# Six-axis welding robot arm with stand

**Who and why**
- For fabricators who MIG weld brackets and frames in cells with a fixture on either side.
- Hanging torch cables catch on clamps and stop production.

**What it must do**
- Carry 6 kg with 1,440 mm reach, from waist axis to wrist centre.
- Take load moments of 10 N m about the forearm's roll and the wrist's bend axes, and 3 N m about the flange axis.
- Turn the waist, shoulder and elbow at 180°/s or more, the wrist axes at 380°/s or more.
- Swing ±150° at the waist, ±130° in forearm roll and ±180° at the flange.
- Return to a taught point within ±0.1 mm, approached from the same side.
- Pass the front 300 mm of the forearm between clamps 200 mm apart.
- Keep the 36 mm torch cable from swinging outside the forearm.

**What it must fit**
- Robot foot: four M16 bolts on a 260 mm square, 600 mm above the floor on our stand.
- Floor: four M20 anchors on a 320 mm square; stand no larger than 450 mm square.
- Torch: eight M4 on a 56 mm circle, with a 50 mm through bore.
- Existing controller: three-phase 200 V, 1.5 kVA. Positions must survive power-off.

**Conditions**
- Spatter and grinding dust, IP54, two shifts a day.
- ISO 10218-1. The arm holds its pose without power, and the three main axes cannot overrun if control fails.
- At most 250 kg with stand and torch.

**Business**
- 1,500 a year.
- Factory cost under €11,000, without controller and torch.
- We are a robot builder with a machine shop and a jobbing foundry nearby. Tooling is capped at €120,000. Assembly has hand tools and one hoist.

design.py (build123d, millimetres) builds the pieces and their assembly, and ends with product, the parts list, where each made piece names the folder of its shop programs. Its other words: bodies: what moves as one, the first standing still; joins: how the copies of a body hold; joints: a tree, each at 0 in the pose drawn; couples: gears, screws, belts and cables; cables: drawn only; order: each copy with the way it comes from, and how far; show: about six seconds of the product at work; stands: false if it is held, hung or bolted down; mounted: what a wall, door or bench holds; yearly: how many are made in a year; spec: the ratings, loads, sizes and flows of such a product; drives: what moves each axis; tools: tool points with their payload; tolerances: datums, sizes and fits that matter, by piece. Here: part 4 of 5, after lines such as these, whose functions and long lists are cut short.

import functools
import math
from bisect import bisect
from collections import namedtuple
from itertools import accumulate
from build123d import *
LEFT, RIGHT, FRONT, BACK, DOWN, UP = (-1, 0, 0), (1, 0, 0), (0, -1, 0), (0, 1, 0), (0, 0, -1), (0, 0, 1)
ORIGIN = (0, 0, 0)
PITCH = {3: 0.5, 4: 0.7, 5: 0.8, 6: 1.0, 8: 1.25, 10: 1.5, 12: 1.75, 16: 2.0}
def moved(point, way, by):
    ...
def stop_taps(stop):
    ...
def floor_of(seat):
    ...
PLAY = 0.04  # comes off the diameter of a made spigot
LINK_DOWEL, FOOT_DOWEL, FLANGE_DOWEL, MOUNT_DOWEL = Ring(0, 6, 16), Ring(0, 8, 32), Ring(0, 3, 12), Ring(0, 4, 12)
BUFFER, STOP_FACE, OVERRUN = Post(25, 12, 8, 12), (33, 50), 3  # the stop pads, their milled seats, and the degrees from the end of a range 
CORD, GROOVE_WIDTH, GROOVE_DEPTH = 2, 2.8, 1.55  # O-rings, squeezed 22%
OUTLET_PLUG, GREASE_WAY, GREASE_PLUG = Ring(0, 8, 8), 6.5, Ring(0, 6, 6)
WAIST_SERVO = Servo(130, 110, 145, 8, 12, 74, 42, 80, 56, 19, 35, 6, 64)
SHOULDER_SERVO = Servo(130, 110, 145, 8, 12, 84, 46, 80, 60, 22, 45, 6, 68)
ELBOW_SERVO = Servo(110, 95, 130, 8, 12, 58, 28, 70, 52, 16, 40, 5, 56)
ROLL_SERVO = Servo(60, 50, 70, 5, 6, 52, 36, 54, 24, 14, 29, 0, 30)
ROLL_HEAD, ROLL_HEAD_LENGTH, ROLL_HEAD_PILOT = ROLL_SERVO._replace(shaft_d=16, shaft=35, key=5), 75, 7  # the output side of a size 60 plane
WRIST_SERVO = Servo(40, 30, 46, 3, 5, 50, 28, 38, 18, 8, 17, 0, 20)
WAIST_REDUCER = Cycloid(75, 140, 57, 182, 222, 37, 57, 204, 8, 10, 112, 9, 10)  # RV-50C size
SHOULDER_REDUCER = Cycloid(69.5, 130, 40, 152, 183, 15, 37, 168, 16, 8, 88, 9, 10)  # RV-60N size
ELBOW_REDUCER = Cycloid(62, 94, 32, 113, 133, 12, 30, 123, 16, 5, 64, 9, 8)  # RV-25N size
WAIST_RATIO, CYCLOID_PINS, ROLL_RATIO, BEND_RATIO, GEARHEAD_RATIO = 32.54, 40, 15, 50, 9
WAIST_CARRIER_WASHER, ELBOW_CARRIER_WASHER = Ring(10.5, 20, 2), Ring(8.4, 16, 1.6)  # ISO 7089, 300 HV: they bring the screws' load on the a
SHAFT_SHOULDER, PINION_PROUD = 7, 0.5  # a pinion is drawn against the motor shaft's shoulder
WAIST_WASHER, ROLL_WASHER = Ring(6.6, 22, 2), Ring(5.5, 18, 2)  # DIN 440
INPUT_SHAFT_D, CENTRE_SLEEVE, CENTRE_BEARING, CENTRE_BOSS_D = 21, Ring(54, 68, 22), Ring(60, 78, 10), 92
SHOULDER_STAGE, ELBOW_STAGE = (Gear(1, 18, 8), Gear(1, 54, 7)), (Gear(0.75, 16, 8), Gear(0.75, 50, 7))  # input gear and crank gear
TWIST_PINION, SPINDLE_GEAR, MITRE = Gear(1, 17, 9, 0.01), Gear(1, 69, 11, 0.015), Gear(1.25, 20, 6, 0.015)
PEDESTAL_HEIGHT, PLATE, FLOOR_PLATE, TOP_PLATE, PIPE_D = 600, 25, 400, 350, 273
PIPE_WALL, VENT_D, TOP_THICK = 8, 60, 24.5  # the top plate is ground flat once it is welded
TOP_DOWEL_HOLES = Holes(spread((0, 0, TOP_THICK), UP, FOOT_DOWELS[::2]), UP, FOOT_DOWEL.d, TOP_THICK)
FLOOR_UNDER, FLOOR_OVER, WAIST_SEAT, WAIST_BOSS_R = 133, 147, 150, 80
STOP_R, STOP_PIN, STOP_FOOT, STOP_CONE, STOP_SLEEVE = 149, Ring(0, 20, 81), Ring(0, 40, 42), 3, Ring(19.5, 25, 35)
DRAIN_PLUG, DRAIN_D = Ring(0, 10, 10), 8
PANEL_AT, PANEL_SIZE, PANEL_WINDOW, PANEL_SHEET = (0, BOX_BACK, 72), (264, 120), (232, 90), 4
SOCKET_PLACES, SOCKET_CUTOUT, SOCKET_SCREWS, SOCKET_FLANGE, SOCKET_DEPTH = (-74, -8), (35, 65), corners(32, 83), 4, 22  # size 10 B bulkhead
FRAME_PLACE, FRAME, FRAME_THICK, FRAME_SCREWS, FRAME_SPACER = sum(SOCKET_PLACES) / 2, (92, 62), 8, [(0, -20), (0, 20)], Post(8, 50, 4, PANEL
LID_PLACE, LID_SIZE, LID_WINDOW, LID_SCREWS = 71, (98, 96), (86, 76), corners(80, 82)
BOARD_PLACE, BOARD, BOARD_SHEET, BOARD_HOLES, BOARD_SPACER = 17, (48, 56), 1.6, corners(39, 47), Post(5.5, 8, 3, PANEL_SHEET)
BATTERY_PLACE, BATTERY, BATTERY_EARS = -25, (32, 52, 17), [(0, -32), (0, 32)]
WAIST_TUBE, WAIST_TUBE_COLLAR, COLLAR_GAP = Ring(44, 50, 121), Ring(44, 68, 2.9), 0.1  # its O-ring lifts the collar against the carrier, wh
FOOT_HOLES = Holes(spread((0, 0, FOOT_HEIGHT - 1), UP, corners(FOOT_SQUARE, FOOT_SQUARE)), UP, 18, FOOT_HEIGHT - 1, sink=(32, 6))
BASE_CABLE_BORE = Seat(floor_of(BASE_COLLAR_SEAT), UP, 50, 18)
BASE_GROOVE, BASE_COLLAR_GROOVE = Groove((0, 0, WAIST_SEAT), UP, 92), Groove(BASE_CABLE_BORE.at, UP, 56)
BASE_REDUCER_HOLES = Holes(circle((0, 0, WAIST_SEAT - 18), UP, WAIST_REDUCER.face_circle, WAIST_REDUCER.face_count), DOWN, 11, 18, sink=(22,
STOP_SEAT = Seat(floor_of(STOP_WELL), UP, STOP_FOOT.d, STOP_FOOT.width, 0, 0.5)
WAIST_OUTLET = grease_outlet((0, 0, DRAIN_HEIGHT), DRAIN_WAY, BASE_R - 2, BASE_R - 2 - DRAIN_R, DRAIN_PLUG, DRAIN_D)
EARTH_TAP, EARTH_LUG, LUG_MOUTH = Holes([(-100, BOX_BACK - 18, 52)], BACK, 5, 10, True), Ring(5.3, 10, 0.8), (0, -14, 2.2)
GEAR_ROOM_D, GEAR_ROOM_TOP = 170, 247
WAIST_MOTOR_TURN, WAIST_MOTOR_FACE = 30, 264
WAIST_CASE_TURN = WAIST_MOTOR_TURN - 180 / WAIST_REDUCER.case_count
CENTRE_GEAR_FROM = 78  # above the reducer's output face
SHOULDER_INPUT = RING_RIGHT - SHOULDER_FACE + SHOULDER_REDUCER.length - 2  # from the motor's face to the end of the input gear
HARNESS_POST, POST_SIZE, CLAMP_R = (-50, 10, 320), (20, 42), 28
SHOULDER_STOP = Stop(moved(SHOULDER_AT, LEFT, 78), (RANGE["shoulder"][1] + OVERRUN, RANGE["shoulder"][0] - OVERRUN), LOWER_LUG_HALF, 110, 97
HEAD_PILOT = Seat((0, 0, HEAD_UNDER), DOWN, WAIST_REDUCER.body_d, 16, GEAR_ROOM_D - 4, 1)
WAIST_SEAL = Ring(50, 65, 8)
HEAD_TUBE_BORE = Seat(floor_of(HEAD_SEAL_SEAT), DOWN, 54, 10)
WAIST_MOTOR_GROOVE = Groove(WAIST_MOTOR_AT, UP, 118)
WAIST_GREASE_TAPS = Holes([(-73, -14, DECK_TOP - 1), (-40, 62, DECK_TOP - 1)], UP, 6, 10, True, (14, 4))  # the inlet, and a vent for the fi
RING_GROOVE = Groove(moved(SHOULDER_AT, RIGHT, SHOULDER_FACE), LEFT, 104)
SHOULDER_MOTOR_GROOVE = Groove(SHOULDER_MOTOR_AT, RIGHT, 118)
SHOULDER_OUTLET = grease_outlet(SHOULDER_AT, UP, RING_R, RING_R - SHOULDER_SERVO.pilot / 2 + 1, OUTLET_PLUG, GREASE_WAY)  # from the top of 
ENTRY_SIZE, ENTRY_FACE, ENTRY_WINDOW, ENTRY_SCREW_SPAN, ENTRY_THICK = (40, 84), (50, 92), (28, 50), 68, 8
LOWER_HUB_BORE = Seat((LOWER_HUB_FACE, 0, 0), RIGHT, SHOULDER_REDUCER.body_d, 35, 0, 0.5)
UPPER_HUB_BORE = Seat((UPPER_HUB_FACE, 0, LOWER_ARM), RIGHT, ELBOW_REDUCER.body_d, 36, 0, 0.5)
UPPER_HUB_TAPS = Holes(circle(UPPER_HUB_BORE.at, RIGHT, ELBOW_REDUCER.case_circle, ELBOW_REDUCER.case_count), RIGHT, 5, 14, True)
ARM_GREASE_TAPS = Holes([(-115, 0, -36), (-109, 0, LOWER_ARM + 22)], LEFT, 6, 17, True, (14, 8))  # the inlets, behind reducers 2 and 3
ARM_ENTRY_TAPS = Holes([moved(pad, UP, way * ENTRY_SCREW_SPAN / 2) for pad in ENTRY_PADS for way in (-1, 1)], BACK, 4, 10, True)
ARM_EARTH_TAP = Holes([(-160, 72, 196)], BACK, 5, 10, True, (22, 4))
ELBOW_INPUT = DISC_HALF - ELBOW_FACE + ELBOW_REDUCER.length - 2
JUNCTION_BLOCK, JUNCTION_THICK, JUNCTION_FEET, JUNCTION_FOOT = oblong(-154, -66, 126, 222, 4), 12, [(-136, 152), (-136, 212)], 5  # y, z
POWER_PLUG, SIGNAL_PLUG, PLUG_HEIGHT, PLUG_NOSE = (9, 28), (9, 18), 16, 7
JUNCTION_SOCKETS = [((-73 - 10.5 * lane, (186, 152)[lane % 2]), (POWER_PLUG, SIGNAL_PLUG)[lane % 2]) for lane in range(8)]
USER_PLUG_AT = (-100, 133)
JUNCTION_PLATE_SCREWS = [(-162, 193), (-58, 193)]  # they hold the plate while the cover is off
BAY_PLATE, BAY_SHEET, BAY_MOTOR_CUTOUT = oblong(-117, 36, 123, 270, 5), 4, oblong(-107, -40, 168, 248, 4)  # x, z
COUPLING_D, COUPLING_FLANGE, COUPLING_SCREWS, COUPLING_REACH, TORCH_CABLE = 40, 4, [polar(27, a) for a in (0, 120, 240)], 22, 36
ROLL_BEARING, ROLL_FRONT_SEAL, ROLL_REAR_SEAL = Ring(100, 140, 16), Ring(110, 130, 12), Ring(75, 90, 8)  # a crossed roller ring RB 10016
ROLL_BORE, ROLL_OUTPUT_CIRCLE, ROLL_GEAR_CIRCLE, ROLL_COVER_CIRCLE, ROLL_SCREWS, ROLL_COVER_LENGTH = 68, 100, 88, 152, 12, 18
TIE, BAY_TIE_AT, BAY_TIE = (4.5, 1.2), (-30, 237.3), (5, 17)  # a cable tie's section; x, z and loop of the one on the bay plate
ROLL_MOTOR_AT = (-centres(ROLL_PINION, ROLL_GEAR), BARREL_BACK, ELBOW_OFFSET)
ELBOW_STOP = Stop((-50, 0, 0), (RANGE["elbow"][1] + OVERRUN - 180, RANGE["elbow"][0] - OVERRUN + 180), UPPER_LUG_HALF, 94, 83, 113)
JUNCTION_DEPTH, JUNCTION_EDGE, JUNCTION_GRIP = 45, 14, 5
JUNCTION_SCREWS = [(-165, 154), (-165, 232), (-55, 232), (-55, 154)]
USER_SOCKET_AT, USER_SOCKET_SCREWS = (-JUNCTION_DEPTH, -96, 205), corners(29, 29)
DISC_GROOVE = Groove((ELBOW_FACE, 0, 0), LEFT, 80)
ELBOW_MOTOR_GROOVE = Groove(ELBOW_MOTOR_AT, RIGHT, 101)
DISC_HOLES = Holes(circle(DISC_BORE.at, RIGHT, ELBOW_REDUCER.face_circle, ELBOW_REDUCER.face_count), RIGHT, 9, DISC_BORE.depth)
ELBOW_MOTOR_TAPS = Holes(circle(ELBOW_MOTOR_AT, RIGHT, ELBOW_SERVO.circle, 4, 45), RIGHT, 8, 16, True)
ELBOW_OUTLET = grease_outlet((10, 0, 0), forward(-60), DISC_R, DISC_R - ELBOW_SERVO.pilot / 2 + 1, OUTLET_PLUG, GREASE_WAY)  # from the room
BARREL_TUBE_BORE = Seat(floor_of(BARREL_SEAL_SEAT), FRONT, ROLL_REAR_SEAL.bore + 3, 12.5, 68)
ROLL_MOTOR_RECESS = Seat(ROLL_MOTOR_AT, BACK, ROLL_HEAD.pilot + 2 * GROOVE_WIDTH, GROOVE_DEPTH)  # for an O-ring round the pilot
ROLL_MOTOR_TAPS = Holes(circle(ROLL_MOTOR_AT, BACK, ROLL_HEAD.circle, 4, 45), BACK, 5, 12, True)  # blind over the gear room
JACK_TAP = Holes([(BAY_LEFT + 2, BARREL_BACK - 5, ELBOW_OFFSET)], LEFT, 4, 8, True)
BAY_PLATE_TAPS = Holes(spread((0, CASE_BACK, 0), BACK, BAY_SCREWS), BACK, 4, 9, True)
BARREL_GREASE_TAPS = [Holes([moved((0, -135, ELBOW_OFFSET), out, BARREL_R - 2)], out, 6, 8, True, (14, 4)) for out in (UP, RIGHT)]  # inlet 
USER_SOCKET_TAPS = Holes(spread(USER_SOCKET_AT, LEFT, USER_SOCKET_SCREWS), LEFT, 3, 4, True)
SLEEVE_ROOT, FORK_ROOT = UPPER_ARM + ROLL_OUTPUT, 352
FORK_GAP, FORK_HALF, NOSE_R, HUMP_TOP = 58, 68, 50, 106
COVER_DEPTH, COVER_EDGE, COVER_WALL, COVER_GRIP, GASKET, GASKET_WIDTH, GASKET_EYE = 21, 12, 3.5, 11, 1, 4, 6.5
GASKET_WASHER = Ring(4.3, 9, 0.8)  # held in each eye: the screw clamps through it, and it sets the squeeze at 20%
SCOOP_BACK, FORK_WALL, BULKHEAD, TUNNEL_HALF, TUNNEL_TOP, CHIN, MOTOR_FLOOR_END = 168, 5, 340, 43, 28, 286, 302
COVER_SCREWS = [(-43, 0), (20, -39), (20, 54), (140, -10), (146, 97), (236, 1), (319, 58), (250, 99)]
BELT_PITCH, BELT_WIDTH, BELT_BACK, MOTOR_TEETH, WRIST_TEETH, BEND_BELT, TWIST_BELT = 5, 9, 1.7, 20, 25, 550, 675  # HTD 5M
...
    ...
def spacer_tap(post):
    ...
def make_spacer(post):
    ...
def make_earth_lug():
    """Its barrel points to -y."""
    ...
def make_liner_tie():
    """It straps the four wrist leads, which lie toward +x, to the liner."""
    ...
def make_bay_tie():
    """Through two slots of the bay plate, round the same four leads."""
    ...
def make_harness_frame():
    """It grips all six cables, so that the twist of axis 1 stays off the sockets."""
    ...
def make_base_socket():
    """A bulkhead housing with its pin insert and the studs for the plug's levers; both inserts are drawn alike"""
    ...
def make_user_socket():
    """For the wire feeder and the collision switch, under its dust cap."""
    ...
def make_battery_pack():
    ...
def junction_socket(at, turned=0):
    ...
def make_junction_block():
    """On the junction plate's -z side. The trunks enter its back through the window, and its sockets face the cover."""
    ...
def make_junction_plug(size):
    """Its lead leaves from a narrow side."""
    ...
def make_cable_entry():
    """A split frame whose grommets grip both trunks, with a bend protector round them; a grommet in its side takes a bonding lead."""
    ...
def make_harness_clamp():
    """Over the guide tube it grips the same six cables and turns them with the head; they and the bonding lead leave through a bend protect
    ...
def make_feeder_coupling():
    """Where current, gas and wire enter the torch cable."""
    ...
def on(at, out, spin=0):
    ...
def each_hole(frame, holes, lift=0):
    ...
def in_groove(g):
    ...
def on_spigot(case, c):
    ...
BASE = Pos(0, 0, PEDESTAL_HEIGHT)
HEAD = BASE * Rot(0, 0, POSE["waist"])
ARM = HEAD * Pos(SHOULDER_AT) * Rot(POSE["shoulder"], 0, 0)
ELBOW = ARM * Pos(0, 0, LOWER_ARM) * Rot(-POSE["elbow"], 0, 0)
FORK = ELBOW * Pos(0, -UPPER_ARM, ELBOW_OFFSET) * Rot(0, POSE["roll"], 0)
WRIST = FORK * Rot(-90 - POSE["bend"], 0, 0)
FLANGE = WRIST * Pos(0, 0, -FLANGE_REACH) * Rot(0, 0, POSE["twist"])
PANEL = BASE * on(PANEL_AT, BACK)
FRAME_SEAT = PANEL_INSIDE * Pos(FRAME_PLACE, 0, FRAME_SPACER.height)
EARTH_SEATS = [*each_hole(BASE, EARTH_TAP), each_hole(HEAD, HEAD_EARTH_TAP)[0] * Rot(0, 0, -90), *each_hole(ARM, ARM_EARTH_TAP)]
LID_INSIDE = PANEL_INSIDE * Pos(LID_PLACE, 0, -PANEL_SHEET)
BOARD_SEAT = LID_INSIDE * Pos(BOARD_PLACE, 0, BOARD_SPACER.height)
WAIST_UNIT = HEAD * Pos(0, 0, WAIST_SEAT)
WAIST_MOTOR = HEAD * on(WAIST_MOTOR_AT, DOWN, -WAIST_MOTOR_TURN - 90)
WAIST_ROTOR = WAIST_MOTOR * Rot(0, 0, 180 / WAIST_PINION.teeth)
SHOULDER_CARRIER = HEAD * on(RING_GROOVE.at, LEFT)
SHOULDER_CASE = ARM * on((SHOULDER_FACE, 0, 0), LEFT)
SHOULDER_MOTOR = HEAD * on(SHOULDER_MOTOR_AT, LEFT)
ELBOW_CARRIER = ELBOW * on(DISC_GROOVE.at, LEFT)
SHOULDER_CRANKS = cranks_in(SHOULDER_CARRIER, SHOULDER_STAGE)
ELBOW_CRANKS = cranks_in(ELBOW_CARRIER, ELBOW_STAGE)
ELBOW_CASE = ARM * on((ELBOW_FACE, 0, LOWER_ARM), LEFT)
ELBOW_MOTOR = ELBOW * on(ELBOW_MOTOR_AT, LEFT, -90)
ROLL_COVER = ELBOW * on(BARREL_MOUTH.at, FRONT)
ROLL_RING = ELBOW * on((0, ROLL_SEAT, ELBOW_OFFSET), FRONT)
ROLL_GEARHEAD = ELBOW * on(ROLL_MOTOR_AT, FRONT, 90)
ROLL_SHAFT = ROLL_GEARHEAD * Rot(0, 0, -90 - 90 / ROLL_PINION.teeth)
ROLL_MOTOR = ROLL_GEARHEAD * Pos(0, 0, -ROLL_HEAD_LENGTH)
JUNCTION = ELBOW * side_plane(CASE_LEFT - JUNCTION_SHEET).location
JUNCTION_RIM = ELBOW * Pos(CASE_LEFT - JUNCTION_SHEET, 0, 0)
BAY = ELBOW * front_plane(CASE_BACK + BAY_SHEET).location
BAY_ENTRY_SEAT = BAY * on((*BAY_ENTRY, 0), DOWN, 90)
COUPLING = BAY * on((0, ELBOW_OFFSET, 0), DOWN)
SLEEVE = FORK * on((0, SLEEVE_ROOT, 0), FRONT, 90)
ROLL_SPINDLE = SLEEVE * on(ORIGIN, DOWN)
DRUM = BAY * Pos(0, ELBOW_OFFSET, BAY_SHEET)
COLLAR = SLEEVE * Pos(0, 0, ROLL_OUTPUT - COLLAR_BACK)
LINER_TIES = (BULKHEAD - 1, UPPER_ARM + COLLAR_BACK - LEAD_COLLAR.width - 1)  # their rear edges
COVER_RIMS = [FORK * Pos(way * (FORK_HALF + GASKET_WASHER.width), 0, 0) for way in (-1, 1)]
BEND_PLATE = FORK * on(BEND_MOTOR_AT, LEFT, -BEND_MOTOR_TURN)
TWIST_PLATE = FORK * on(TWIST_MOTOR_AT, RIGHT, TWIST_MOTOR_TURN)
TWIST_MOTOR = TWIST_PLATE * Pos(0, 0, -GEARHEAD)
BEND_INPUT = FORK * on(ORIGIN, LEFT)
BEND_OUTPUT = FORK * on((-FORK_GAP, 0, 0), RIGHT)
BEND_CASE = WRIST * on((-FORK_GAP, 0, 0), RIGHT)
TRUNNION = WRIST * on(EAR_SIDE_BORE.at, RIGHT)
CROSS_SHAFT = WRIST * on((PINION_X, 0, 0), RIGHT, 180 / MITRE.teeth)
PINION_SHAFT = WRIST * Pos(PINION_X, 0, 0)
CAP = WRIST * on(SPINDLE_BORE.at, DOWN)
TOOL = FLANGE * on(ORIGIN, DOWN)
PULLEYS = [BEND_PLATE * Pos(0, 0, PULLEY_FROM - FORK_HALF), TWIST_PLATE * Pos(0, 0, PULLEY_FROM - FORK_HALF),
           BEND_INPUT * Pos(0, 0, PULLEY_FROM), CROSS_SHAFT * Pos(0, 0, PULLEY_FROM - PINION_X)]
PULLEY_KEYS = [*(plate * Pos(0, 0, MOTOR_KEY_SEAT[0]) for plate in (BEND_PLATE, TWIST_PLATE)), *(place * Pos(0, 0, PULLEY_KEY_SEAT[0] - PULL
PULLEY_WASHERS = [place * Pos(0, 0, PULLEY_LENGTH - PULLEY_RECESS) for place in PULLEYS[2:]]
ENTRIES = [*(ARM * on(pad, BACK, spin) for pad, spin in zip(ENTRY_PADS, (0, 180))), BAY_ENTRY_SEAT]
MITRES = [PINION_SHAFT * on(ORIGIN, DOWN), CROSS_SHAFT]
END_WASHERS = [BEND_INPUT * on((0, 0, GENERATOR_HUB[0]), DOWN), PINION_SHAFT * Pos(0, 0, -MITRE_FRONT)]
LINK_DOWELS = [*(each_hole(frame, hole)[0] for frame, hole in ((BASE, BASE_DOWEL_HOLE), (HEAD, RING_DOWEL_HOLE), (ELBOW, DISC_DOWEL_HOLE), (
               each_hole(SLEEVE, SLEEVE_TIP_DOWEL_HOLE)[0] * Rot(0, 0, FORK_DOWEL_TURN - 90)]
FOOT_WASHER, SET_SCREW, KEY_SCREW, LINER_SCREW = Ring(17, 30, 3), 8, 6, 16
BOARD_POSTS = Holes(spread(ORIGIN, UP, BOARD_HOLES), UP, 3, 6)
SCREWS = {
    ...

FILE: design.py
    "Elbow case screw": (5, 30, "lower arm", each_hole(ARM, UPPER_HUB_TAPS, ELBOW_REDUCER.flange_to - ELBOW_REDUCER.flange_from)),
    "Arm entry screw": (4, 16, "lower arm", each_hole(ARM, ARM_ENTRY_TAPS, ENTRY_THICK)),
    "Arm earth screw": (5, 8, "lower arm", each_hole(ARM, ARM_EARTH_TAP, EARTH_LUG.width)),
    "Elbow carrier screw": (8, 30, "elbow housing", each_hole(ELBOW, DISC_HOLES, ELBOW_CARRIER_WASHER.width)),
    "Elbow motor screw": (8, 25, "elbow housing", each_hole(ELBOW, ELBOW_MOTOR_TAPS, ELBOW_SERVO.flange)),
    "Roll cover screw": (4, 16, "elbow housing", each_hole(ROLL_COVER, ROLL_COVER_HOLES)),
    "Roll motor screw": (5, 16, "elbow housing", each_hole(ELBOW, ROLL_MOTOR_TAPS, ROLL_HEAD.flange)),
    "Bay plate screw": (4, 10, "elbow housing", each_hole(ELBOW, BAY_PLATE_TAPS, BAY_SHEET)),
    "Bay entry screw": (4, 12, "elbow housing", [BAY_ENTRY_SEAT * Pos(0, way * ENTRY_SCREW_SPAN / 2, ENTRY_THICK) for way in (-1, 1)]),
    "Coupling screw": (4, 8, "elbow housing", [COUPLING * Pos(u, v, COUPLING_FLANGE) for u, v in COUPLING_SCREWS]),
    "Lead drum screw": (4, 16, "elbow housing", each_hole(DRUM, LEAD_DRUM_TAPS, BAY_SHEET)),
    "Junction plate screw": (4, 12, "elbow housing", [JUNCTION * on((u, v, 0), DOWN) for u, v in JUNCTION_PLATE_SCREWS]),
    "Junction block screw": (3, 8, "elbow housing", [JUNCTION * on((u, v, -JUNCTION_FOOT), DOWN) for u, v in JUNCTION_FEET]),
    "Junction cover screw": (4, 16, "elbow housing", each_hole(JUNCTION_RIM, cover_holes(JUNCTION_SCREWS, LEFT, JUNCTION_DEPTH, JUNCTION_GRIP))),
    "User socket screw": (3, 8, "elbow housing", each_hole(JUNCTION_RIM, USER_SOCKET_TAPS, 4)),
    "Roll gear screw": (5, 16, "upper arm", each_hole(ROLL_SPINDLE, ROLL_GEAR_HOLES)),
    "Sleeve screw": (5, 25, "upper arm", each_hole(SLEEVE, SLEEVE_HOLES)),
    "Fork screw": (6, 25, "upper arm", each_hole(SLEEVE, SLEEVE_TAPS, FORK_ROOT - BULKHEAD)),
    "Bend output screw": (4, 16, "upper arm", each_hole(BEND_INPUT, BUSH_HOLES)),
    "Generator screw": (4, 8, "bend input", [END_WASHERS[0] * Pos(0, 0, END_WASHER.width)]),
    "Mitre screw": (4, 8, "pinion shaft", [END_WASHERS[1] * Pos(0, 0, END_WASHER.width)]),
    "Wrist motor screw": (3, 8, "upper arm", [plate * on((u, v, -WRIST_SERVO.flange), DOWN) for plate in (BEND_PLATE, TWIST_PLATE) for u, v, _ in MOTOR_PLATE_TAPS.points]),
    "Motor plate screw": (4, 10, "upper arm", each_hole(FORK, BEND_PLATE_TAPS, MOTOR_PLATE_SHEET) + each_hole(FORK, TWIST_PLATE_TAPS, MOTOR_PLATE_SHEET)),
    "Side cover screw": (4, 20, "upper arm", [place for rim, side in zip(COVER_RIMS, (LEFT, RIGHT)) for place in each_hole(rim, cover_holes(COVER_SCREWS, side, COVER_DEPTH, COVER_GRIP))]),
    "Bend case screw": (3, 20, "wrist", each_hole(WRIST, EAR_CASE_TAPS, BEND_FLANGE)),
    "Trunnion screw": (3, 16, "wrist", each_hole(TRUNNION, TRUNNION_HOLES)),
    "Bearing cap screw": (4, 16, "wrist", each_hole(CAP, CAP_HOLES)),
    "Adapter screw": (4, 12, "flange", each_hole(TOOL, ADAPTER_HOLES)),
    "Torch mount screw": (4, 16, "flange", each_hole(TOOL, ADAPTER_TAPS, MOUNT_GRIP)),
}


def screws(name):
    d, length, _, places = SCREWS[name]
    return [place * make_cap_screw(d, length) for place in places]


if __name__ == "__main__":
    roll_case, roll_output = make_gearhead(ROLL_HEAD, ROLL_SERVO, ROLL_HEAD_LENGTH, ROLL_HEAD_PILOT)
    bend_case, bend_output, bend_generator = make_bend_reducer()
    gearhead_case, gearhead_output = make_gearhead(WRIST_SERVO, WRIST_SERVO, GEARHEAD, 2.5)
    shoulder_crank, elbow_crank = make_cycloid_crank(SHOULDER_REDUCER, SHOULDER_STAGE[1]), make_cycloid_crank(ELBOW_REDUCER, ELBOW_STAGE[1])
    centre_inner, centre_outer = make_bearing(CENTRE_BEARING)
    roll_inner, roll_outer = make_bearing(ROLL_BEARING)
    cheek_inner, cheek_outer = make_bearing(CHEEK_BEARING)
    bend_inner, bend_outer = make_bearing(BEND_BEARING)
    cross_inner, cross_outer = make_bearing(CROSS_BEARING)
    tip_inner, tip_outer = make_bearing(TIP_BEARING)
    pinion_inner, pinion_outer = make_bearing(PINION_BEARING, 0.1)
    spindle_inner, spindle_outer = make_bearing(SPINDLE_BEARING, 0.1)
    mitre_gear, motor_pulley, wrist_pulley, motor_plate, gasket = make_mitre_gear(), make_motor_pulley(), make_wrist_pulley(), make_motor_plate(), make_cover_gasket()
    nipple, cable_entry, base_socket, stop_pad = make_grease_nipple(), make_cable_entry(), make_base_socket(), make_buffer(BUFFER)
    centre_bearing = HEAD * Pos(0, 0, GEAR_ROOM_TOP - CENTRE_BEARING.width)
    cheek_bearing, cross_bearing, tip_bearing = (WRIST * on((x, 0, 0), LEFT) for x in (FORK_HALF, BEARING_LIP, EAR_ROOM_FLOOR))
    bend_bearings = [BEND_INPUT * Pos(0, 0, z) for z in (BUSH_FROM, BEARING_LIP - BEND_BEARING.width)]
    # Both angular contact pairs stand back to back.
    pinion_bearings = [PINION_SHAFT * on((0, 0, PINION_SEAT), UP), PINION_SHAFT * on((0, 0, -MITRE_BACK - MITRE_SHIM.width), DOWN)]
    spindle_bearings = [WRIST * on((0, 0, SPINDLE_SHOULDER), DOWN), WRIST * on((0, 0, SPINDLE_SHOULDER - 2 * SPINDLE_BEARING.width), UP)]
    hub_keys = [*(place * Pos(0, 0, MITRE_KEY[0]) for place in MITRES), BEND_INPUT * Pos(0, 0, GENERATOR_KEY[0])]
    nipples = [each_hole(HEAD, WAIST_GREASE_TAPS)[0], *each_hole(ARM, ARM_GREASE_TAPS), *each_hole(ELBOW, BARREL_GREASE_TAPS[0])]
    outlets = [each_hole(frame, tap, -1)[0] for frame, (tap, _) in ((HEAD, SHOULDER_OUTLET), (ELBOW, ELBOW_OUTLET))]
    grease_plugs = [*(place for taps in WRIST_GREASE_TAPS for place in each_hole(WRIST, taps, -0.3)), each_hole(HEAD, WAIST_GREASE_TAPS)[1], *each_hole(ELBOW, BARREL_GREASE_TAPS[1])]
    power_plug, signal_plug = make_junction_plug(POWER_PLUG), make_junction_plug(SIGNAL_PLUG)

    assembly = Compound(children=[
        Location() * make_floor_plate(),  # Floor plate-1
        Pos(0, 0, PLATE) * make_pedestal_pipe(),  # Pedestal pipe-1
        Pos(0, 0, PEDESTAL_HEIGHT - TOP_THICK) * make_top_plate(),  # Top plate-1
        *[BASE * Pos(x, y, -FOOT_DOWEL.width / 2) * make_dowel(FOOT_DOWEL) for x, y, _ in TOP_DOWEL_HOLES.points],  # Foot dowel
        *[place * make_diamond_pin() for place in LINK_DOWELS],  # Link dowel
        BASE * make_base(),  # Base-1
        *[place * make_ring(FOOT_WASHER) for place in each_hole(BASE, FOOT_HOLES)],  # Foot washer
        PANEL * make_connector_panel(),  # Connector panel-1
        PANEL * Pos(SOCKET_PLACES[0], 0, PANEL_SHEET) * base_socket,  # Power socket-1
        PANEL * Pos(SOCKET_PLACES[1], 0, PANEL_SHEET) * base_socket,  # Signal socket-1
        *[FRAME_SEAT * Pos(u, v, -FRAME_SPACER.height) * make_spacer(FRAME_SPACER) for u, v in FRAME_SCREWS],  # Frame spacer
        FRAME_SEAT * make_harness_frame(),  # Harness frame-1
        *[place * make_earth_lug() for place in EARTH_SEATS],  # Earth lug
        PANEL * Pos(LID_PLACE, 0, PANEL_SHEET) * make_battery_lid(),  # Battery lid-1
        *[place * make_spacer(BOARD_SPACER) for place in each_hole(BOARD_SEAT, BOARD_POSTS, -BOARD_SPACER.height)],  # Board spacer
        BOARD_SEAT * make_backup_board(),  # Backup board-1
        LID_INSIDE * Pos(BATTERY_PLACE, 0, 0) * make_battery_pack(),  # Backup battery-1
        BASE * Pos(floor_of(STOP_SEAT)) * make_waist_stop_pin(),  # Waist stop pin-1
        BASE * Pos(moved(STOP_SEAT.at, UP, STOP_CONE)) * make_ring(STOP_SLEEVE, 0.5),  # Waist buffer-1
        *[place * make_ring(WAIST_CARRIER_WASHER) for place in each_hole(BASE, BASE_REDUCER_HOLES)],  # Waist carrier washer
        BASE * Pos(moved(BASE_CABLE_BORE.at, UP, COLLAR_GAP)) * make_waist_guide_tube(),  # Waist guide tube-1
        BASE * in_groove(BASE_GROOVE) * make_o_ring(BASE_GROOVE.bore),  # Waist O-ring-1
        BASE * in_groove(BASE_COLLAR_GROOVE) * make_o_ring(BASE_COLLAR_GROOVE.bore),  # Collar O-ring-1
        BASE * Pos(0, 0, WAIST_SEAT) * make_cycloid_carrier(WAIST_REDUCER, CENTRE_SLEEVE.d, CENTRE_GEAR_FROM - CENTRE_SLEEVE.width),  # Waist reducer carrier-1
        WAIST_UNIT * Rot(0, 0, WAIST_CASE_TURN) * make_cycloid_case(WAIST_REDUCER),  # Waist reducer case-1
        on_spigot(WAIST_UNIT, WAIST_REDUCER) * make_o_ring(WAIST_REDUCER.body_d - 2 * CORD),  # Waist case O-ring-1
        *[WAIST_UNIT * Pos(0, 0, z) * make_ring(main_bearing(WAIST_REDUCER)[0]) for z in main_bearing(WAIST_REDUCER)[1]],  # Waist main bearing
        WAIST_UNIT * Rot(0, 0, WAIST_MOTOR_TURN) * make_centre_gear(),  # Waist centre gear-1
        centre_bearing * centre_inner,  # Centre bearing inner ring-1
        centre_bearing * centre_outer,  # Centre bearing outer ring-1
        HEAD * make_turning_head(),  # Turning head-1
        HEAD * on(HEAD_TUBE_BORE.at, DOWN) * make_lip_seal(WAIST_SEAL),  # Waist lip seal-1
        WAIST_MOTOR * make_servo_stator(WAIST_SERVO),  # Waist motor stator-1
        WAIST_MOTOR * make_servo_brake(WAIST_SERVO),  # Waist motor brake-1
        WAIST_MOTOR * make_servo_encoder(WAIST_SERVO),  # Waist motor encoder-1

        WAIST_ROTOR * make_servo_rotor(WAIST_SERVO),  # Waist motor rotor-1
        WAIST_ROTOR * make_key(WAIST_SERVO),  # Waist key-1
        WAIST_ROTOR * make_waist_pinion(),  # Waist pinion-1
        WAIST_ROTOR * Pos(0, 0, WAIST_SERVO.shaft + PINION_PROUD) * make_ring(WAIST_WASHER),  # Waist pinion washer-1
        *[HEAD * in_groove(g) * make_o_ring(g.bore) for g in (WAIST_MOTOR_GROOVE, SHOULDER_MOTOR_GROOVE)],  # Main motor O-ring
        HEAD * Pos(0, 0, HARNESS_POST[2]) * make_harness_clamp(),  # Harness clamp-1
        *[place * nipple for place in nipples],  # Grease nipple
        *[place * make_set_screw(OUTLET_PLUG.d, OUTLET_PLUG.width) for place in outlets],  # Grease outlet plug
        each_hole(BASE, WAIST_OUTLET[0], -1)[0] * make_set_screw(DRAIN_PLUG.d, DRAIN_PLUG.width),  # Grease drain plug-1
        *[each_hole(HEAD, tap)[0] * stop_pad for tap in stop_taps(SHOULDER_STOP)],  # Shoulder buffer
        HEAD * in_groove(RING_GROOVE) * make_o_ring(RING_GROOVE.bore),  # Shoulder O-ring-1
        SHOULDER_CARRIER * make_cycloid_carrier(SHOULDER_REDUCER, INPUT_SHAFT_D, 12, SHOULDER_STAGE),  # Shoulder reducer carrier-1
        *[place * shoulder_crank for place in SHOULDER_CRANKS],  # Shoulder reducer crank
        SHOULDER_CASE * make_cycloid_case(SHOULDER_REDUCER),  # Shoulder reducer case-1
        on_spigot(SHOULDER_CASE, SHOULDER_REDUCER) * make_o_ring(SHOULDER_REDUCER.body_d - 2 * CORD),  # Shoulder case O-ring-1
        *[SHOULDER_CASE * Pos(0, 0, z) * make_ring(main_bearing(SHOULDER_REDUCER)[0]) for z in main_bearing(SHOULDER_REDUCER)[1]],  # Shoulder main bearing
        SHOULDER_MOTOR * make_input_gear(SHOULDER_SERVO, SHOULDER_STAGE[0], SHOULDER_INPUT),  # Shoulder input gear-1
        SHOULDER_MOTOR * make_servo_stator(SHOULDER_SERVO),  # Shoulder motor stator-1
        SHOULDER_MOTOR * make_servo_brake(SHOULDER_SERVO),  # Shoulder motor brake-1
        SHOULDER_MOTOR * make_servo_encoder(SHOULDER_SERVO),  # Shoulder motor encoder-1
        SHOULDER_MOTOR * make_servo_rotor(SHOULDER_SERVO),  # Shoulder motor rotor-1
        SHOULDER_MOTOR * make_key(SHOULDER_SERVO),  # Shoulder key-1
        ARM * make_lower_arm(),  # Lower arm-1
        *[place * cable_entry for place in ENTRIES],  # Cable entry
        ELBOW_CARRIER * make_cycloid_carrier(ELBOW_REDUCER, INPUT_SHAFT_D, 6, ELBOW_STAGE),  # Elbow reducer carrier-1
        *[place * elbow_crank for place in ELBOW_CRANKS],  # Elbow reducer crank
        ELBOW_CASE * make_cycloid_case(ELBOW_REDUCER),  # Elbow reducer case-1
        on_spigot(ELBOW_CASE, ELBOW_REDUCER) * make_o_ring(ELBOW_REDUCER.body_d - 2 * CORD),  # Elbow case O-ring-1
        *[ELBOW_CASE * Pos(0, 0, z) * make_ring(main_bearing(ELBOW_REDUCER)[0]) for z in main_bearing(ELBOW_REDUCER)[1]],  # Elbow main bearing
        ELBOW * make_elbow_housing(),  # Elbow housing-1
        *[each_hole(ELBOW, tap)[0] * stop_pad for tap in stop_taps(ELBOW_STOP)],  # Elbow buffer
        *[place * make_ring(ELBOW_CARRIER_WASHER) for place in each_hole(ELBOW, DISC_HOLES)],  # Elbow carrier washer
        ELBOW * in_groove(DISC_GROOVE) * make_o_ring(DISC_GROOVE.bore),  # Elbow O-ring-1
        ELBOW * in_groove(ELBOW_MOTOR_GROOVE) * make_o_ring(ELBOW_MOTOR_GROOVE.bore),  # Elbow motor O-ring-1
        ELBOW_MOTOR * make_input_gear(ELBOW_SERVO, ELBOW_STAGE[0], ELBOW_INPUT),  # Elbow input gear-1
        ELBOW_MOTOR * make_servo_stator(ELBOW_SERVO),  # Elbow motor stator-1
        ELBOW_MOTOR * make_servo_brake(ELBOW_SERVO),  # Elbow motor brake-1
        ELBOW_MOTOR * make_servo_encoder(ELBOW_SERVO),  # Elbow motor encoder-1
        ELBOW_MOTOR * make_servo_rotor(ELBOW_SERVO),  # Elbow motor rotor-1
        ELBOW_MOTOR * make_key(ELBOW_SERVO),  # Elbow key-1
        ROLL_RING * roll_inner,  # Roll bearing inner ring-1
        ROLL_RING * roll_outer,  # Roll bearing outer ring-1
        ROLL_SPINDLE * make_roll_spindle(),  # Roll spindle-1
        ROLL_SPINDLE * make_roll_gear(),  # Roll gear-1
        ROLL_COVER * make_roll_cover(),  # Roll cover-1
        ROLL_COVER * on((0, 0, ROLL_COVER_LENGTH - 3), DOWN) * make_lip_seal(ROLL_FRONT_SEAL),  # Roll front lip seal-1
        ELBOW * on(BARREL_TUBE_BORE.at, FRONT) * make_lip_seal(ROLL_REAR_SEAL),  # Roll lip seal-1
        ELBOW * in_groove(ROLL_MOTOR_RECESS) * make_o_ring(ROLL_HEAD.pilot),  # Roll motor O-ring-1
        ROLL_GEARHEAD * roll_case,  # Roll gearhead case-1
        ROLL_SHAFT * roll_output,  # Roll gearhead output-1
        ELBOW * on((ROLL_MOTOR_AT[0] - (ROLL_HEAD.pilot - PLAY) / 2 - SET_SCREW, *JACK_TAP.points[0][1:]), LEFT) * make_set_screw(4, SET_SCREW),  # Roll jack screw-1
        ROLL_MOTOR * make_servo_stator(ROLL_SERVO, False),  # Roll motor stator-1
        ROLL_MOTOR * make_servo_brake(ROLL_SERVO),  # Roll motor brake-1
        ROLL_MOTOR * make_servo_encoder(ROLL_SERVO),  # Roll motor encoder-1
        ROLL_MOTOR * make_servo_rotor(ROLL_SERVO),  # Roll motor rotor-1
        ROLL_SHAFT * make_key(ROLL_HEAD),  # Roll key-1
        ROLL_SHAFT * make_roll_pinion(),  # Roll pinion-1
        ROLL_SHAFT * Pos(0, 0, ROLL_HEAD.shaft + PINION_PROUD) * make_ring(ROLL_WASHER),  # Roll pinion washer-1
        BAY * make_bay_plate(),  # Bay plate-1
        DRUM * make_lead_drum(),  # Lead drum-1
        BAY * Pos(*BAY_TIE_AT) * make_bay_tie(),  # Bay cable tie-1
        COUPLING * make_feeder_coupling(),  # Feeder connector-1
        JUNCTION * make_junction_plate(),  # Junction plate-1
        JUNCTION * make_junction_block(),  # Junction connector block-1
        *[JUNCTION * junction_socket(at).location * power_plug for at, _ in JUNCTION_SOCKETS[::2]],  # Junction power plug
        *[JUNCTION * junction_socket(at).location * signal_plug for at, _ in JUNCTION_SOCKETS[1::2]],  # Junction signal plug
        JUNCTION * junction_socket(USER_PLUG_AT, 90).location * signal_plug,  # Junction signal plug-5
        JUNCTION_RIM * make_junction_cover(),  # Junction cover-1
        JUNCTION_RIM * on(USER_SOCKET_AT, LEFT) * make_user_socket(),  # User socket-1
        SLEEVE * make_torch_liner(),  # Torch liner-1
        each_hole(SLEEVE, LINER_HOLE, LINER_SCREW - 1.8)[0] * make_set_screw(6, LINER_SCREW),  # Liner set screw-1
        COLLAR * make_lead_collar(),  # Lead collar-1
        each_hole(SLEEVE, LINER_COLLAR_HOLE, SET_SCREW - 1.8)[0] * make_set_screw(4, SET_SCREW),  # Collar set screw-1
        *[SLEEVE * Pos(0, 0, SLEEVE_ROOT - y) * make_liner_tie() for y in LINER_TIES],  # Liner cable tie
        SLEEVE * make_roll_sleeve(),  # Roll sleeve-1
        FORK * make_upper_arm(),  # Upper arm-1
        *[FORK * side_plane(way * (FORK_HALF + GASKET_WASHER.width / 2) - GASKET / 2).location * gasket for way in (-1, 1)],  # Cover gasket
        *[place * make_ring(GASKET_WASHER) for taps in FORK_COVER_TAPS for place in each_hole(FORK, taps)],  # Gasket washer
        COVER_RIMS[0] * make_bend_side_cover(),  # Bend side cover-1
        COVER_RIMS[1] * make_twist_side_cover(),  # Twist side cover-1
        *[place * motor_plate for place in (BEND_PLATE, TWIST_PLATE)],  # Motor plate
        BEND_PLATE * make_servo_stator(WRIST_SERVO),  # Bend motor stator-1
        BEND_PLATE * make_servo_brake(WRIST_SERVO),  # Bend motor brake-1
        BEND_PLATE * make_servo_encoder(WRIST_SERVO),  # Bend motor encoder-1
        BEND_PLATE * make_servo_rotor(WRIST_SERVO, True),  # Bend motor rotor-1
        TWIST_PLATE * gearhead_case,  # Twist gearhead case-1
        TWIST_PLATE * gearhead_output,  # Twist gearhead output-1
        TWIST_MOTOR * make_servo_stator(WRIST_SERVO, False),  # Twist motor stator-1
        TWIST_MOTOR * make_servo_brake(WRIST_SERVO),  # Twist motor brake-1
        TWIST_MOTOR * make_servo_encoder(WRIST_SERVO),  # Twist motor encoder-1
        TWIST_MOTOR * make_servo_rotor(WRIST_SERVO),  # Twist motor rotor-1
        *[place * motor_pulley for place in PULLEYS[:2]],  # Motor pulley
        *[place * wrist_pulley for place in PULLEYS[2:]],  # Wrist pulley
        *[place * make_hub_key(PULLEY_KEY, SHAFT_D) for place in PULLEY_KEYS],  # Pulley key
        *[place * on((SHAFT_D / 2 - KEY_SUNK + HUB_KEY[0] + KEY_SCREW, *MOTOR_PULLEY_TAP.points[0][1:]), RIGHT) * make_set_screw(4, KEY_SCREW) for place in PULLEYS[:2]],  # Pulley set screw
        *[place * make_ring(PULLEY_WASHER) for place in PULLEY_WASHERS],  # Pulley washer
        *[place * Pos(0, 0, PULLEY_WASHER.width) * make_pulley_screw() for place in PULLEY_WASHERS],  # Pulley end screw
        FORK * on((-PULLEY_FROM, 0, 0), LEFT, -belt_slope(BEND_BELT)) * make_belt(BEND_BELT),  # Bend belt-1
        FORK * on((PULLEY_FROM, 0, 0), RIGHT, belt_slope(TWIST_BELT)) * make_belt(TWIST_BELT),  # Twist belt-1
        BEND_INPUT * make_bend_bush(),  # Bend bush-1
        BEND_INPUT * make_bend_shaft(),  # Bend shaft-1
        bend_bearings[0] * Pos(0, 0, BEND_BEARING.width) * make_bend_sleeve(),  # Bend sleeve-1
        *[place * bend_inner for place in bend_bearings],  # Shaft bearing inner ring
        *[place * bend_outer for place in bend_bearings],  # Shaft bearing outer ring
        *[place * make_hub_key() for place in hub_keys],  # Wrist key
        *[place * make_ring(END_WASHER) for place in END_WASHERS],  # End washer
        BEND_OUTPUT * bend_output,  # Bend reducer output-1
        BEND_OUTPUT * bend_generator,  # Bend wave generator-1
        BEND_CASE * Pos(0, 0, 3) * make_ring(BEND_ROLLERS),  # Bend crossed roller bearing-1
        BEND_CASE * bend_case,  # Bend reducer case-1
        WRIST * make_wrist_body(),  # Wrist body-1
        TRUNNION * make_trunnion(),  # Trunnion-1
        cheek_bearing * cheek_inner,  # Cheek bearing inner ring-1
        cheek_bearing * cheek_outer,  # Cheek bearing outer ring-1
        cross_bearing * cross_inner,  # Cross bearing inner ring-1
        cross_bearing * cross_outer,  # Cross bearing outer ring-1
        tip_bearing * tip_inner,  # Tip bearing inner ring-1
        tip_bearing * tip_outer,  # Tip bearing outer ring-1
        CROSS_SHAFT * make_cross_shaft(),  # Cross shaft-1
        *[place * mitre_gear for place in MITRES],  # Mitre gear
        *[place * Pos(0, 0, MITRE_BACK) * make_ring(MITRE_SHIM) for place in MITRES],  # Mitre shim
        PINION_SHAFT * make_pinion_shaft(),  # Pinion shaft-1
        *[place * pinion_inner for place in pinion_bearings],  # Pinion bearing inner ring
        *[place * pinion_outer for place in pinion_bearings],  # Pinion bearing outer ring
        pinion_bearings[0] * Pos(0, 0, PINION_BEARING.width) * make_pinion_spacer(),  # Pinion spacer-1
        pinion_bearings[0] * Pos(0, 0, PINION_BEARING.width) * make_pinion_sleeve(),  # Pinion sleeve-1
        each_hole(WRIST, EAR_SET_TAP, -0.05)[0] * make_set_screw(3, 3),  # Spacer set screw-1
        each_hole(WRIST, PINION_WAY, -BORE_PLUG.width)[0] * make_ring(BORE_PLUG, 0.5),  # Bore plug-1
        *[WRIST * on(at, out) * make_ring(EAR_PLUG, 0.5) for at, out in (((-EAR_INNER, 0, 0), LEFT), ((EAR_BOSS_FACE, 0, 0), RIGHT))],  # Ear plug
        *[place * make_set_screw(GREASE_PLUG.d, GREASE_PLUG.width) for place in grease_plugs],  # Grease plug
        FLANGE * make_flange_spindle(),  # Flange spindle-1
        *[place * spindle_inner for place in spindle_bearings],  # Spindle bearing inner ring
        *[place * spindle_outer for place in spindle_bearings],  # Spindle bearing outer ring
        FLANGE * Pos(0, 0, LOCK_FROM) * make_lock_ring(),  # Lock ring-1
        FLANGE * Pos(0, 0, LOCK_GROOVE_FROM + GROOVE_WIDTH / 2) * make_o_ring(LOCK_RING.bore - 2 * CORD),  # Spindle O-ring-1
        CAP * Pos(0, 0, -CAP_SPIGOT) * make_ring(SPINDLE_SHIM),  # Spindle shim-1
        WRIST * on(SPINDLE_LIP.at, DOWN) * make_lip_seal(SPINDLE_SEAL),  # Spindle lip seal-1
        CAP * make_bearing_cap(),  # Bearing cap-1
        CAP * on((0, 0, CAP_HEIGHT), DOWN) * make_lip_seal(FLANGE_SEAL),  # Flange lip seal-1
        each_hole(FLANGE, FLANGE_PIN_HOLE, -FLANGE_PIN_HOLE.depth)[0] * make_dowel(FLANGE_DOWEL),  # Flange dowel-1
        each_hole(TOOL, ADAPTER_DOWEL_HOLE, -MOUNT_DOWEL.width / 2)[0] * make_dowel(MOUNT_DOWEL),  # Mount dowel-1
        TOOL * make_torch_adapter(),  # Torch adapter-1
        TOOL * make_torch_mount(),  # Torch mount-1
        TOOL * make_torch_neck(),  # Torch neck-1
        TOOL * neck_end() * make_contact_tip(),  # Contact tip-1
        TOOL * neck_end() * make_gas_nozzle(),  # Gas nozzle-1
        *screws("Foot bolt"),  # Foot bolt
        *screws("Waist carrier screw"),  # Waist carrier screw
        *screws("Panel screw"),  # Panel screw
        *screws("Socket screw"),  # Socket screw
        *screws("Frame screw"),  # Frame screw
        *screws("Earth screw"),  # Earth screw
        *screws("Lid screw"),  # Lid screw
        *screws("Board screw"),  # Board screw
        *screws("Battery screw"),  # Battery screw
        *screws("Waist case screw"),  # Waist case screw
        *screws("Head earth screw"),  # Head earth screw
        *screws("Waist motor screw"),  # Waist motor screw
        *screws("Shoulder motor screw"),  # Shoulder motor screw
        *screws("Harness clamp screw"),  # Harness clamp screw
        *screws("Shoulder carrier screw"),  # Shoulder carrier screw
        *screws("Waist pinion screw"),  # Waist pinion screw
        *screws("Shoulder input screw"),  # Shoulder input screw
        *screws("Elbow input screw"),  # Elbow input screw
        *screws("Roll pinion screw"),  # Roll pinion screw
        *screws("Shoulder case screw"),  # Shoulder case screw
        *screws("Elbow case screw"),  # Elbow case screw
        *screws("Arm entry screw"),  # Arm entry screw
        *screws("Arm earth screw"),  # Arm earth screw
        *screws("Elbow carrier screw"),  # Elbow carrier screw
        *screws("Elbow motor screw"),  # Elbow motor screw
        *screws("Roll cover screw"),  # Roll cover screw
        *screws("Roll motor screw"),  # Roll motor screw
        *screws("Bay plate screw"),  # Bay plate screw
        *screws("Bay entry screw"),  # Bay entry screw
        *screws("Coupling screw"),  # Coupling screw
        *screws("Lead drum screw"),  # Lead drum screw
        *screws("Junction plate screw"),  # Junction plate screw
        *screws("Junction block screw"),  # Junction block screw
        *screws("Junction cover screw"),  # Junction cover screw
        *screws("User socket screw"),  # User socket screw
        *screws("Roll gear screw"),  # Roll gear screw
        *screws("Sleeve screw"),  # Sleeve screw
        *screws("Fork screw"),  # Fork screw
        *screws("Bend output screw"),  # Bend output screw
        *screws("Generator screw"),  # Generator screw
        *screws("Mitre screw"),  # Mitre screw
        *screws("Wrist motor screw"),  # Wrist motor screw
        *screws("Motor plate screw"),  # Motor plate screw
        *screws("Side cover screw"),  # Side cover screw
        *screws("Bend case screw"),  # Bend case screw
        *screws("Trunnion screw"),  # Trunnion screw
        *screws("Bearing cap screw"),  # Bearing cap screw
        *screws("Adapter screw"),  # Adapter screw
        *screws("Torch mount screw"),  # Torch mount screw
    ])


# ---------------------------------------------------------------- the product


def point(frame, at=ORIGIN):
    return [round(v, 4) for v in (frame * Pos(at)).position]


def way(frame, direction):
    return [round(v, 7) for v in (frame * Pos(direction)).position - frame.position]


def copies(name, *numbers):
    """All screws of a name, or the copies with those numbers, or the only one."""
    return [f"{name}-{k}" for k in numbers or (range(1, len(SCREWS[name][3]) + 1) if name in SCREWS else [1])]


def firsts(*names):
    return [f"{name}-1" for name in names]


def rings(name, k):
    return [f"{name} bearing inner ring-{k}", f"{name} bearing outer ring-{k}"]


def motor_case(axis):
    return firsts(f"{axis} motor stator", f"{axis} motor brake", f"{axis} motor encoder")


def cycloid_case(axis):
    return [f"{axis} reducer case-1", *copies(f"{axis} main bearing", 1, 2)]


BLUE, STAND_BLUE, STEEL, BLACKENED, LIGHT = "#1c1ce0 paint", "#3a68ac paint", "steel", "blackened steel", "aluminium"
IRON, CAST_LIGHT, BAR_LIGHT, MILD, SHEET = "cast iron", "aluminium A356", "aluminium 6061-T6", "mild steel S235", "steel DC01"  # the foundry heat treats the five links of A356 to T6
CASE_STEEL, ALLOY, TOUGH, LAMINATE, ACETAL = "case-hardening steel 16MnCr5", "alloy steel 42CrMo4", "structural steel S355", "phenolic laminate", "acetal (POM)"


def made(name, material, finish, **more):
    return {name: {"folder": name.lower().replace(" ", "_"), "material": material, "finish": finish, **more}}


def tapped(holes):
    return [{"male": False, "d": holes.d, "pitch": PITCH[holes.d], "from": p, "to": moved(p, holes.out, -holes.depth)} for p in holes.points]


def stud(d, length):
    return [{"male": True, "d": d, "pitch": PITCH[d], "from": ORIGIN, "to": (0, 0, -length)}]


def unit(name, *parts):
    """The parts of one bought unit: piece, grams, finish, and its tapped holes if it has any."""
    return {piece: {"bought": name, "grams": grams, "finish": finish, "material": STEEL, **({"threads": tapped(holes[0])} if holes else {})} for piece, grams, finish, *holes in parts}


def servo(axis, s, name, grams, finish):
    end = [shaft_tap(s)] if s.key else []
    return unit(name, (f"{axis} motor stator", 0.55 * grams, finish), (f"{axis} motor brake", 0.2 * grams, finish),
                (f"{axis} motor encoder", 0.05 * grams, finish), (f"{axis} motor rotor", 0.2 * grams, STEEL, *end))


def servo_name(watts, torque, brake):
    return f"AC servo motor 200 V {watts} W {torque} Nm at 3000 rpm, 5000 rpm at most, with absolute encoder and 24 V brake {brake} Nm"


def cycloid(axis, c, name, grams, *gears):
    return unit(name, (f"{axis} reducer case", 0.35 * grams, BLUE), (f"{axis} reducer carrier", 0.61 * grams, STEEL, carrier_taps(c)),
                (f"{axis} main bearing", 0.02 * grams, STEEL), *((*gear, STEEL) for gear in gears))


def bearing(name, bought, grams=0):
    return {f"{name} bearing {side} ring": {"bought": bought, "material": STEEL, "finish": STEEL, **({"grams": share * grams} if grams else {})} for side, share in (("inner", 0.35), ("outer", 0.65))}


def bought(name, material, finish, grams, **more):
    return {"bought": name, "material": material, "finish": finish, "grams": grams, **more}


def lip_seal(ring):
    return bought(f"radial shaft lip seal {ring.bore}x{ring.d}x{ring.width} NBR", "rubber NBR", "black rubber", 15)


def o_ring(bore_d):
    return {"bought": f"ORING {bore_d}x{CORD}", "material": "rubber NBR"}


def dowel(pin):
    return {"bought": f"ISO2338 {pin.d}x{pin.width}"}


def end_cap(plug, grams):
    return bought(f"sealing end cap {plug.d}x{plug.width} NBR", "rubber NBR", "#1c1ce0 plastic", grams)


def spacer(post, grams):
    return bought(f"hexagon spacer M{post.thread} x {post.height}, male and female", "brass", "brass", grams, threads=stud(post.thread, post.stud) + tapped(spacer_tap(post)))


OIL_TIGHT = ", oil-tight drive end"  # motors 1 to 3 close their reducers' grease rooms and come with an oil seal at the shaft
ROLL_GEARMOTOR = servo_name(200, 0.64, 0.7) + f", with planetary gearbox size 60, {ROLL_RATIO}:1, 3 arcmin"
TWIST_GEARMOTOR = servo_name(100, 0.32, 0.35) + f", with planetary gearbox {GEARHEAD_RATIO}:1, 3 arcmin"
STOP_PAD = bought(f"stop buffer {BUFFER.d} x {BUFFER.height}, polyurethane on a steel plate, stud M{BUFFER.thread}", "TPU", "#1c1ce0 plastic", 20, threads=stud(BUFFER.thread, BUFFER.stud))
TORCH = "MIG robot welding torch 350 A with collision sensor mount"
JUNCTION_SET = "connector block 400 V 16 A with nine sealed, keyed and latching plugs"
PAINTED_OVER = ("Foot bolt", "Waist motor screw", "Shoulder motor screw", "Shoulder case screw", "Elbow case screw", "Elbow motor screw",
                "Roll cover screw", "Sleeve screw", "Junction cover screw", "User socket screw", "Side cover screw")
FITTED_DRY = ("Foot bolt", "Earth screw", "Head earth screw", "Arm earth screw", "Lid screw", "Battery screw", "Lead drum screw")  # all others get thread lock
LOCK_THREAD = {"d": LOCK_RING.bore, "pitch": LOCK_PITCH}

PIECES = {
    **made("Floor plate", MILD, STAND_BLUE), **made("Pedestal pipe", MILD, STAND_BLUE), **made("Top plate", MILD, STAND_BLUE),
    **made("Base", CAST_LIGHT, BLUE), **made("Turning head", IRON, BLUE),

    **made("Lower arm", CAST_LIGHT, BLUE), **made("Elbow housing", CAST_LIGHT, BLUE), **made("Upper arm", CAST_LIGHT, BLUE), **made("Wrist body", CAST_LIGHT, BLUE),
    **made("Junction cover", CAST_LIGHT, BLUE), **made("Bend side cover", CAST_LIGHT, BLUE), **made("Twist side cover", CAST_LIGHT, BLUE),
    **made("Roll cover", BAR_LIGHT, BLUE), **made("Roll sleeve", BAR_LIGHT, BLUE), **made("Bearing cap", BAR_LIGHT, BLUE),
    **made("Torch adapter", LAMINATE, "#dcdcda paint"), **made("Motor pulley", BAR_LIGHT, LIGHT), **made("Wrist pulley", BAR_LIGHT, LIGHT),
    **made("Waist guide tube", "steel C45", BLACKENED), **made("Waist stop pin", TOUGH, BLACKENED), **made("Roll spindle", "steel C45", BLACKENED),
    **made("Torch liner", ACETAL, "black plastic"), **made("Lead drum", ACETAL, "black plastic"), **made("Lead collar", ACETAL, "black plastic"),
    **made("Waist pinion", CASE_STEEL, STEEL), **made("Roll pinion", CASE_STEEL, STEEL), **made("Roll gear", CASE_STEEL, STEEL), **made("Pinion shaft", CASE_STEEL, STEEL),
    **made("Bend bush", "steel C45", BLACKENED), **made("Trunnion", "steel C45", BLACKENED), **made("Pinion spacer", "steel C45", BLACKENED), **made("Pinion sleeve", "steel C45", BLACKENED),
    **made("Bend sleeve", "steel C45", BLACKENED), **made("Bend shaft", ALLOY, BLACKENED), **made("Cross shaft", ALLOY, BLACKENED),
    **made("Flange spindle", ALLOY, BLACKENED, threads=[{"male": True, **LOCK_THREAD, "from": (0, 0, LOCK_FROM), "to": (0, 0, LOCK_GROOVE_FROM)}]),
    **made("Lock ring", ALLOY, BLACKENED, threads=[{"male": False, **LOCK_THREAD, "from": ORIGIN, "to": (0, 0, LOCK_THREAD_LENGTH)}]),
    **made("Connector panel", SHEET, BLUE), **made("Battery lid", SHEET, BLUE), **made("Junction plate", SHEET, BLUE), **made("Bay plate", SHEET, BLUE),
    **made("Motor plate", SHEET, "zinc steel"), **made("Cover gasket", "rubber NBR", "black rubber"), **made("Backup board", "FR4", "green plastic"),
    **servo("Waist", WAIST_SERVO, servo_name(1500, 4.9, 10) + OIL_TIGHT, 7000, BLUE),
    **servo("Shoulder", SHOULDER_SERVO, servo_name(2000, 6.4, 12) + OIL_TIGHT, 8500, BLUE),
    **servo("Elbow", ELBOW_SERVO, servo_name(1000, 3.2, 4.5) + OIL_TIGHT, 4200, BLUE),
    **servo("Roll", ROLL_SERVO, ROLL_GEARMOTOR, 1400, BLUE),
    **unit(ROLL_GEARMOTOR, ("Roll gearhead case", 900, BLUE), ("Roll gearhead output", 500, STEEL, shaft_tap(ROLL_HEAD))),
    **servo("Bend", WRIST_SERVO, servo_name(150, 0.48, 0.5), 750, "black paint"),
    **servo("Twist", WRIST_SERVO, TWIST_GEARMOTOR, 700, "black paint"),
    **unit(TWIST_GEARMOTOR, ("Twist gearhead case", 150, LIGHT), ("Twist gearhead output", 90, STEEL)),
    **cycloid("Waist", WAIST_REDUCER, "hollow cycloidal reducer RV-50C 32.54:1 with angular contact main bearings and centre gear m2 z78", 14600, ("Waist centre gear", 2000)),
    **cycloid("Shoulder", SHOULDER_REDUCER, "cycloidal reducer RV-60N 121:1 with angular contact main bearings and input gear", 8600,
              ("Shoulder input gear", 280), ("Shoulder reducer crank", 140)),
    **cycloid("Elbow", ELBOW_REDUCER, "cycloidal reducer RV-25N 126:1 with angular contact main bearings and input gear", 3600,
              ("Elbow input gear", 230), ("Elbow reducer crank", 100)),
    **unit("flat strain wave reducer size 20, 50:1, with crossed roller bearing and seal", ("Bend reducer case", 480, STEEL), ("Bend crossed roller bearing", 90, STEEL),
           ("Bend reducer output", 220, STEEL, BEND_OUTPUT_TAPS), ("Bend wave generator", 120, STEEL)),
    **bearing("Centre", "ball bearing 6812 60x78x10", 105), **bearing("Roll", "crossed roller bearing RB 10016 100x140x16, preloaded", 830),
    **bearing("Cheek", "sealed ball bearing 6811-2RS 55x72x9", 83), **bearing("Shaft", "BEARING 698, sealed 2RS"),
    **bearing("Cross", "BEARING 6900, sealed 2RS, clearance C3"), **bearing("Tip", "BEARING 688"),
    **bearing("Pinion", "angular contact ball bearing 71900 AC 10x22x6, one of a matched back-to-back pair with light preload", 9),
    **bearing("Spindle", "angular contact ball bearing 71813 AC 65x85x10, one of a matched back-to-back pair with 400 N of preload", 125),
    "Mitre gear": bought(f"case-hardened mitre bevel gear, lapped in pairs, module {MITRE.module}, {MITRE.teeth} teeth, bore {HUB_BORE} with keyway", STEEL, STEEL, 18),
    "Mitre shim": bought("shim ring DIN 988 10x16x0.5", STEEL, STEEL, 0.5), "End washer": bought("large washer ISO 7093 4.3", STEEL, STEEL, 0.8),
    "Wrist key": bought("parallel key DIN 6885 A 3x3x8", STEEL, STEEL, 0.5), "Pulley key": bought(f"parallel key DIN 6885 A 3x3x{PULLEY_KEY}", STEEL, STEEL, 0.8),
    "Pulley washer": bought("large washer 3.2x12x1", STEEL, STEEL, 0.8), "Pulley end screw": {"bought": "ISO7380 M3x8, thread lock"},
    "Spindle shim": bought("bearing shim ring 79x84.8x0.5, thickness selected", STEEL, STEEL, 3),
    "Bend belt": bought(f"toothed belt HTD {BEND_BELT}-5M-{BELT_WIDTH}", "rubber CR", "black rubber", 20),
    "Twist belt": bought(f"toothed belt HTD {TWIST_BELT}-5M-{BELT_WIDTH}", "rubber CR", "black rubber", 24),
    "Waist lip seal": lip_seal(WAIST_SEAL), "Roll lip seal": lip_seal(ROLL_REAR_SEAL), "Roll front lip seal": lip_seal(ROLL_FRONT_SEAL),
    "Spindle lip seal": lip_seal(SPINDLE_SEAL), "Flange lip seal": lip_seal(FLANGE_SEAL),
    **{f"{name} O-ring": o_ring(g.bore) for name, g in (("Waist", BASE_GROOVE), ("Collar", BASE_COLLAR_GROOVE), ("Shoulder", RING_GROOVE), ("Main motor", WAIST_MOTOR_GROOVE),
                                                        ("Elbow", DISC_GROOVE), ("Elbow motor", ELBOW_MOTOR_GROOVE))},
    "Roll motor O-ring": o_ring(ROLL_HEAD.pilot), "Spindle O-ring": o_ring(LOCK_RING.bore - 2 * CORD),
    **{f"{axis} case O-ring": o_ring(seat.d - 2 * CORD) for axis, seat in (("Waist", HEAD_PILOT), ("Shoulder", LOWER_HUB_BORE), ("Elbow", UPPER_HUB_BORE))},
    "Bore plug": end_cap(BORE_PLUG, 4), "Ear plug": end_cap(EAR_PLUG, 1),
    "Waist buffer": bought("polyurethane buffer bush 19.5x25x35, 95 Shore A", "TPU", "black plastic", 6), "Shoulder buffer": STOP_PAD, "Elbow buffer": STOP_PAD,
    "Liner cable tie": bought("cable tie 4.5 x 250", "PA6", "black plastic", 1.5, flexible=True), "Bay cable tie": bought("cable tie 4.5 x 120", "PA6", "black plastic", 0.6, flexible=True),
    "Grease nipple": bought("grease nipple DIN 71412 A M6", STEEL, "zinc steel", 3, threads=stud(6, 5.5)),
    **{f"{axis} key": bought(f"parallel key DIN 6885 A {s.key}x{s.key}x{key_seat(s)[2]}", STEEL, STEEL, round(s.key ** 2 * key_seat(s)[2] / 135))
       for axis, s in (("Waist", WAIST_SERVO), ("Shoulder", SHOULDER_SERVO), ("Elbow", ELBOW_SERVO), ("Roll", ROLL_HEAD))},
    "Waist pinion washer": bought("large washer DIN 440 6.6", STEEL, STEEL, 5), "Roll pinion washer": bought("large washer DIN 440 5.5", STEEL, STEEL, 4),
    "Power socket": bought("bulkhead connector size 10 B, keyed, 250 V, 6 poles 40 A and 20 poles 10 A, for motors, brakes and earth", LIGHT, "grey paint", 210),
    "Signal socket": bought("bulkhead connector size 10 B, keyed, 42 poles 50 V, for position signals", LIGHT, "grey paint", 200),
    "User socket": bought("round flange connector, keyed, 14 poles, with dust cap", LIGHT, BLUE, 60),
    **{name: bought(JUNCTION_SET, "PA6-GF30 V0", "white plastic", grams) for name, grams in (("Junction connector block", 110), ("Junction power plug", 7), ("Junction signal plug", 4))},
    "Feeder connector": bought("insulated central connector for a MIG torch cable, 350 A", "PA6-GF30 V0", "black plastic", 220),
    "Backup battery": bought("lithium primary backup battery pack 3.6 V 4 Ah, with fuse and plug, in its holder", "ABS", "black plastic", 50),
    "Board spacer": spacer(BOARD_SPACER, 2), "Frame spacer": spacer(FRAME_SPACER, 23),
    "Earth lug": bought("toothed ring terminal M5 for protective earth, 2.5 mm2", "copper", "zinc steel", 1),
    "Harness frame": bought("split strain relief frame with six cable grommets", "PA6-GF30", "black plastic", 55),
    "Cable entry": bought("split cable entry frame with strain relief grommets 16, 12 and 4 and bend protector", "PA6-GF30", "black plastic", 40),
    "Harness clamp": bought("split strain relief clamp with seven cable grommets and bend protector", "PA6-GF30", "black plastic", 52),
    "Torch mount": bought(TORCH, LIGHT, "#dcdcda paint", 1100), "Torch neck": bought(TORCH, "copper", "white paint", 220),
    "Contact tip": bought(TORCH, "copper", "copper", 60), "Gas nozzle": bought(TORCH, "copper", "#949494 paint", 110),
    "Foot washer": {"bought": "ISO7089 M16", "finish": BLUE}, "Gasket washer": {"bought": "ISO7089 M4"},
    "Waist carrier washer": {"bought": "ISO7089 M10, hardened 300 HV"}, "Elbow carrier washer": {"bought": "ISO7089 M8, hardened 300 HV"},
    "Foot dowel": dowel(FOOT_DOWEL), "Flange dowel": dowel(FLANGE_DOWEL), "Mount dowel": dowel(MOUNT_DOWEL),
    "Link dowel": bought(f"hardened diamond locating pin {LINK_DOWEL.d} x {LINK_DOWEL.width}, shank m6", STEEL, STEEL, 3),
    "Roll jack screw": {"bought": f"ISO4026 M4x{SET_SCREW}, thread lock"}, "Liner set screw": {"bought": f"ISO4026 M6x{LINER_SCREW}, thread lock"},
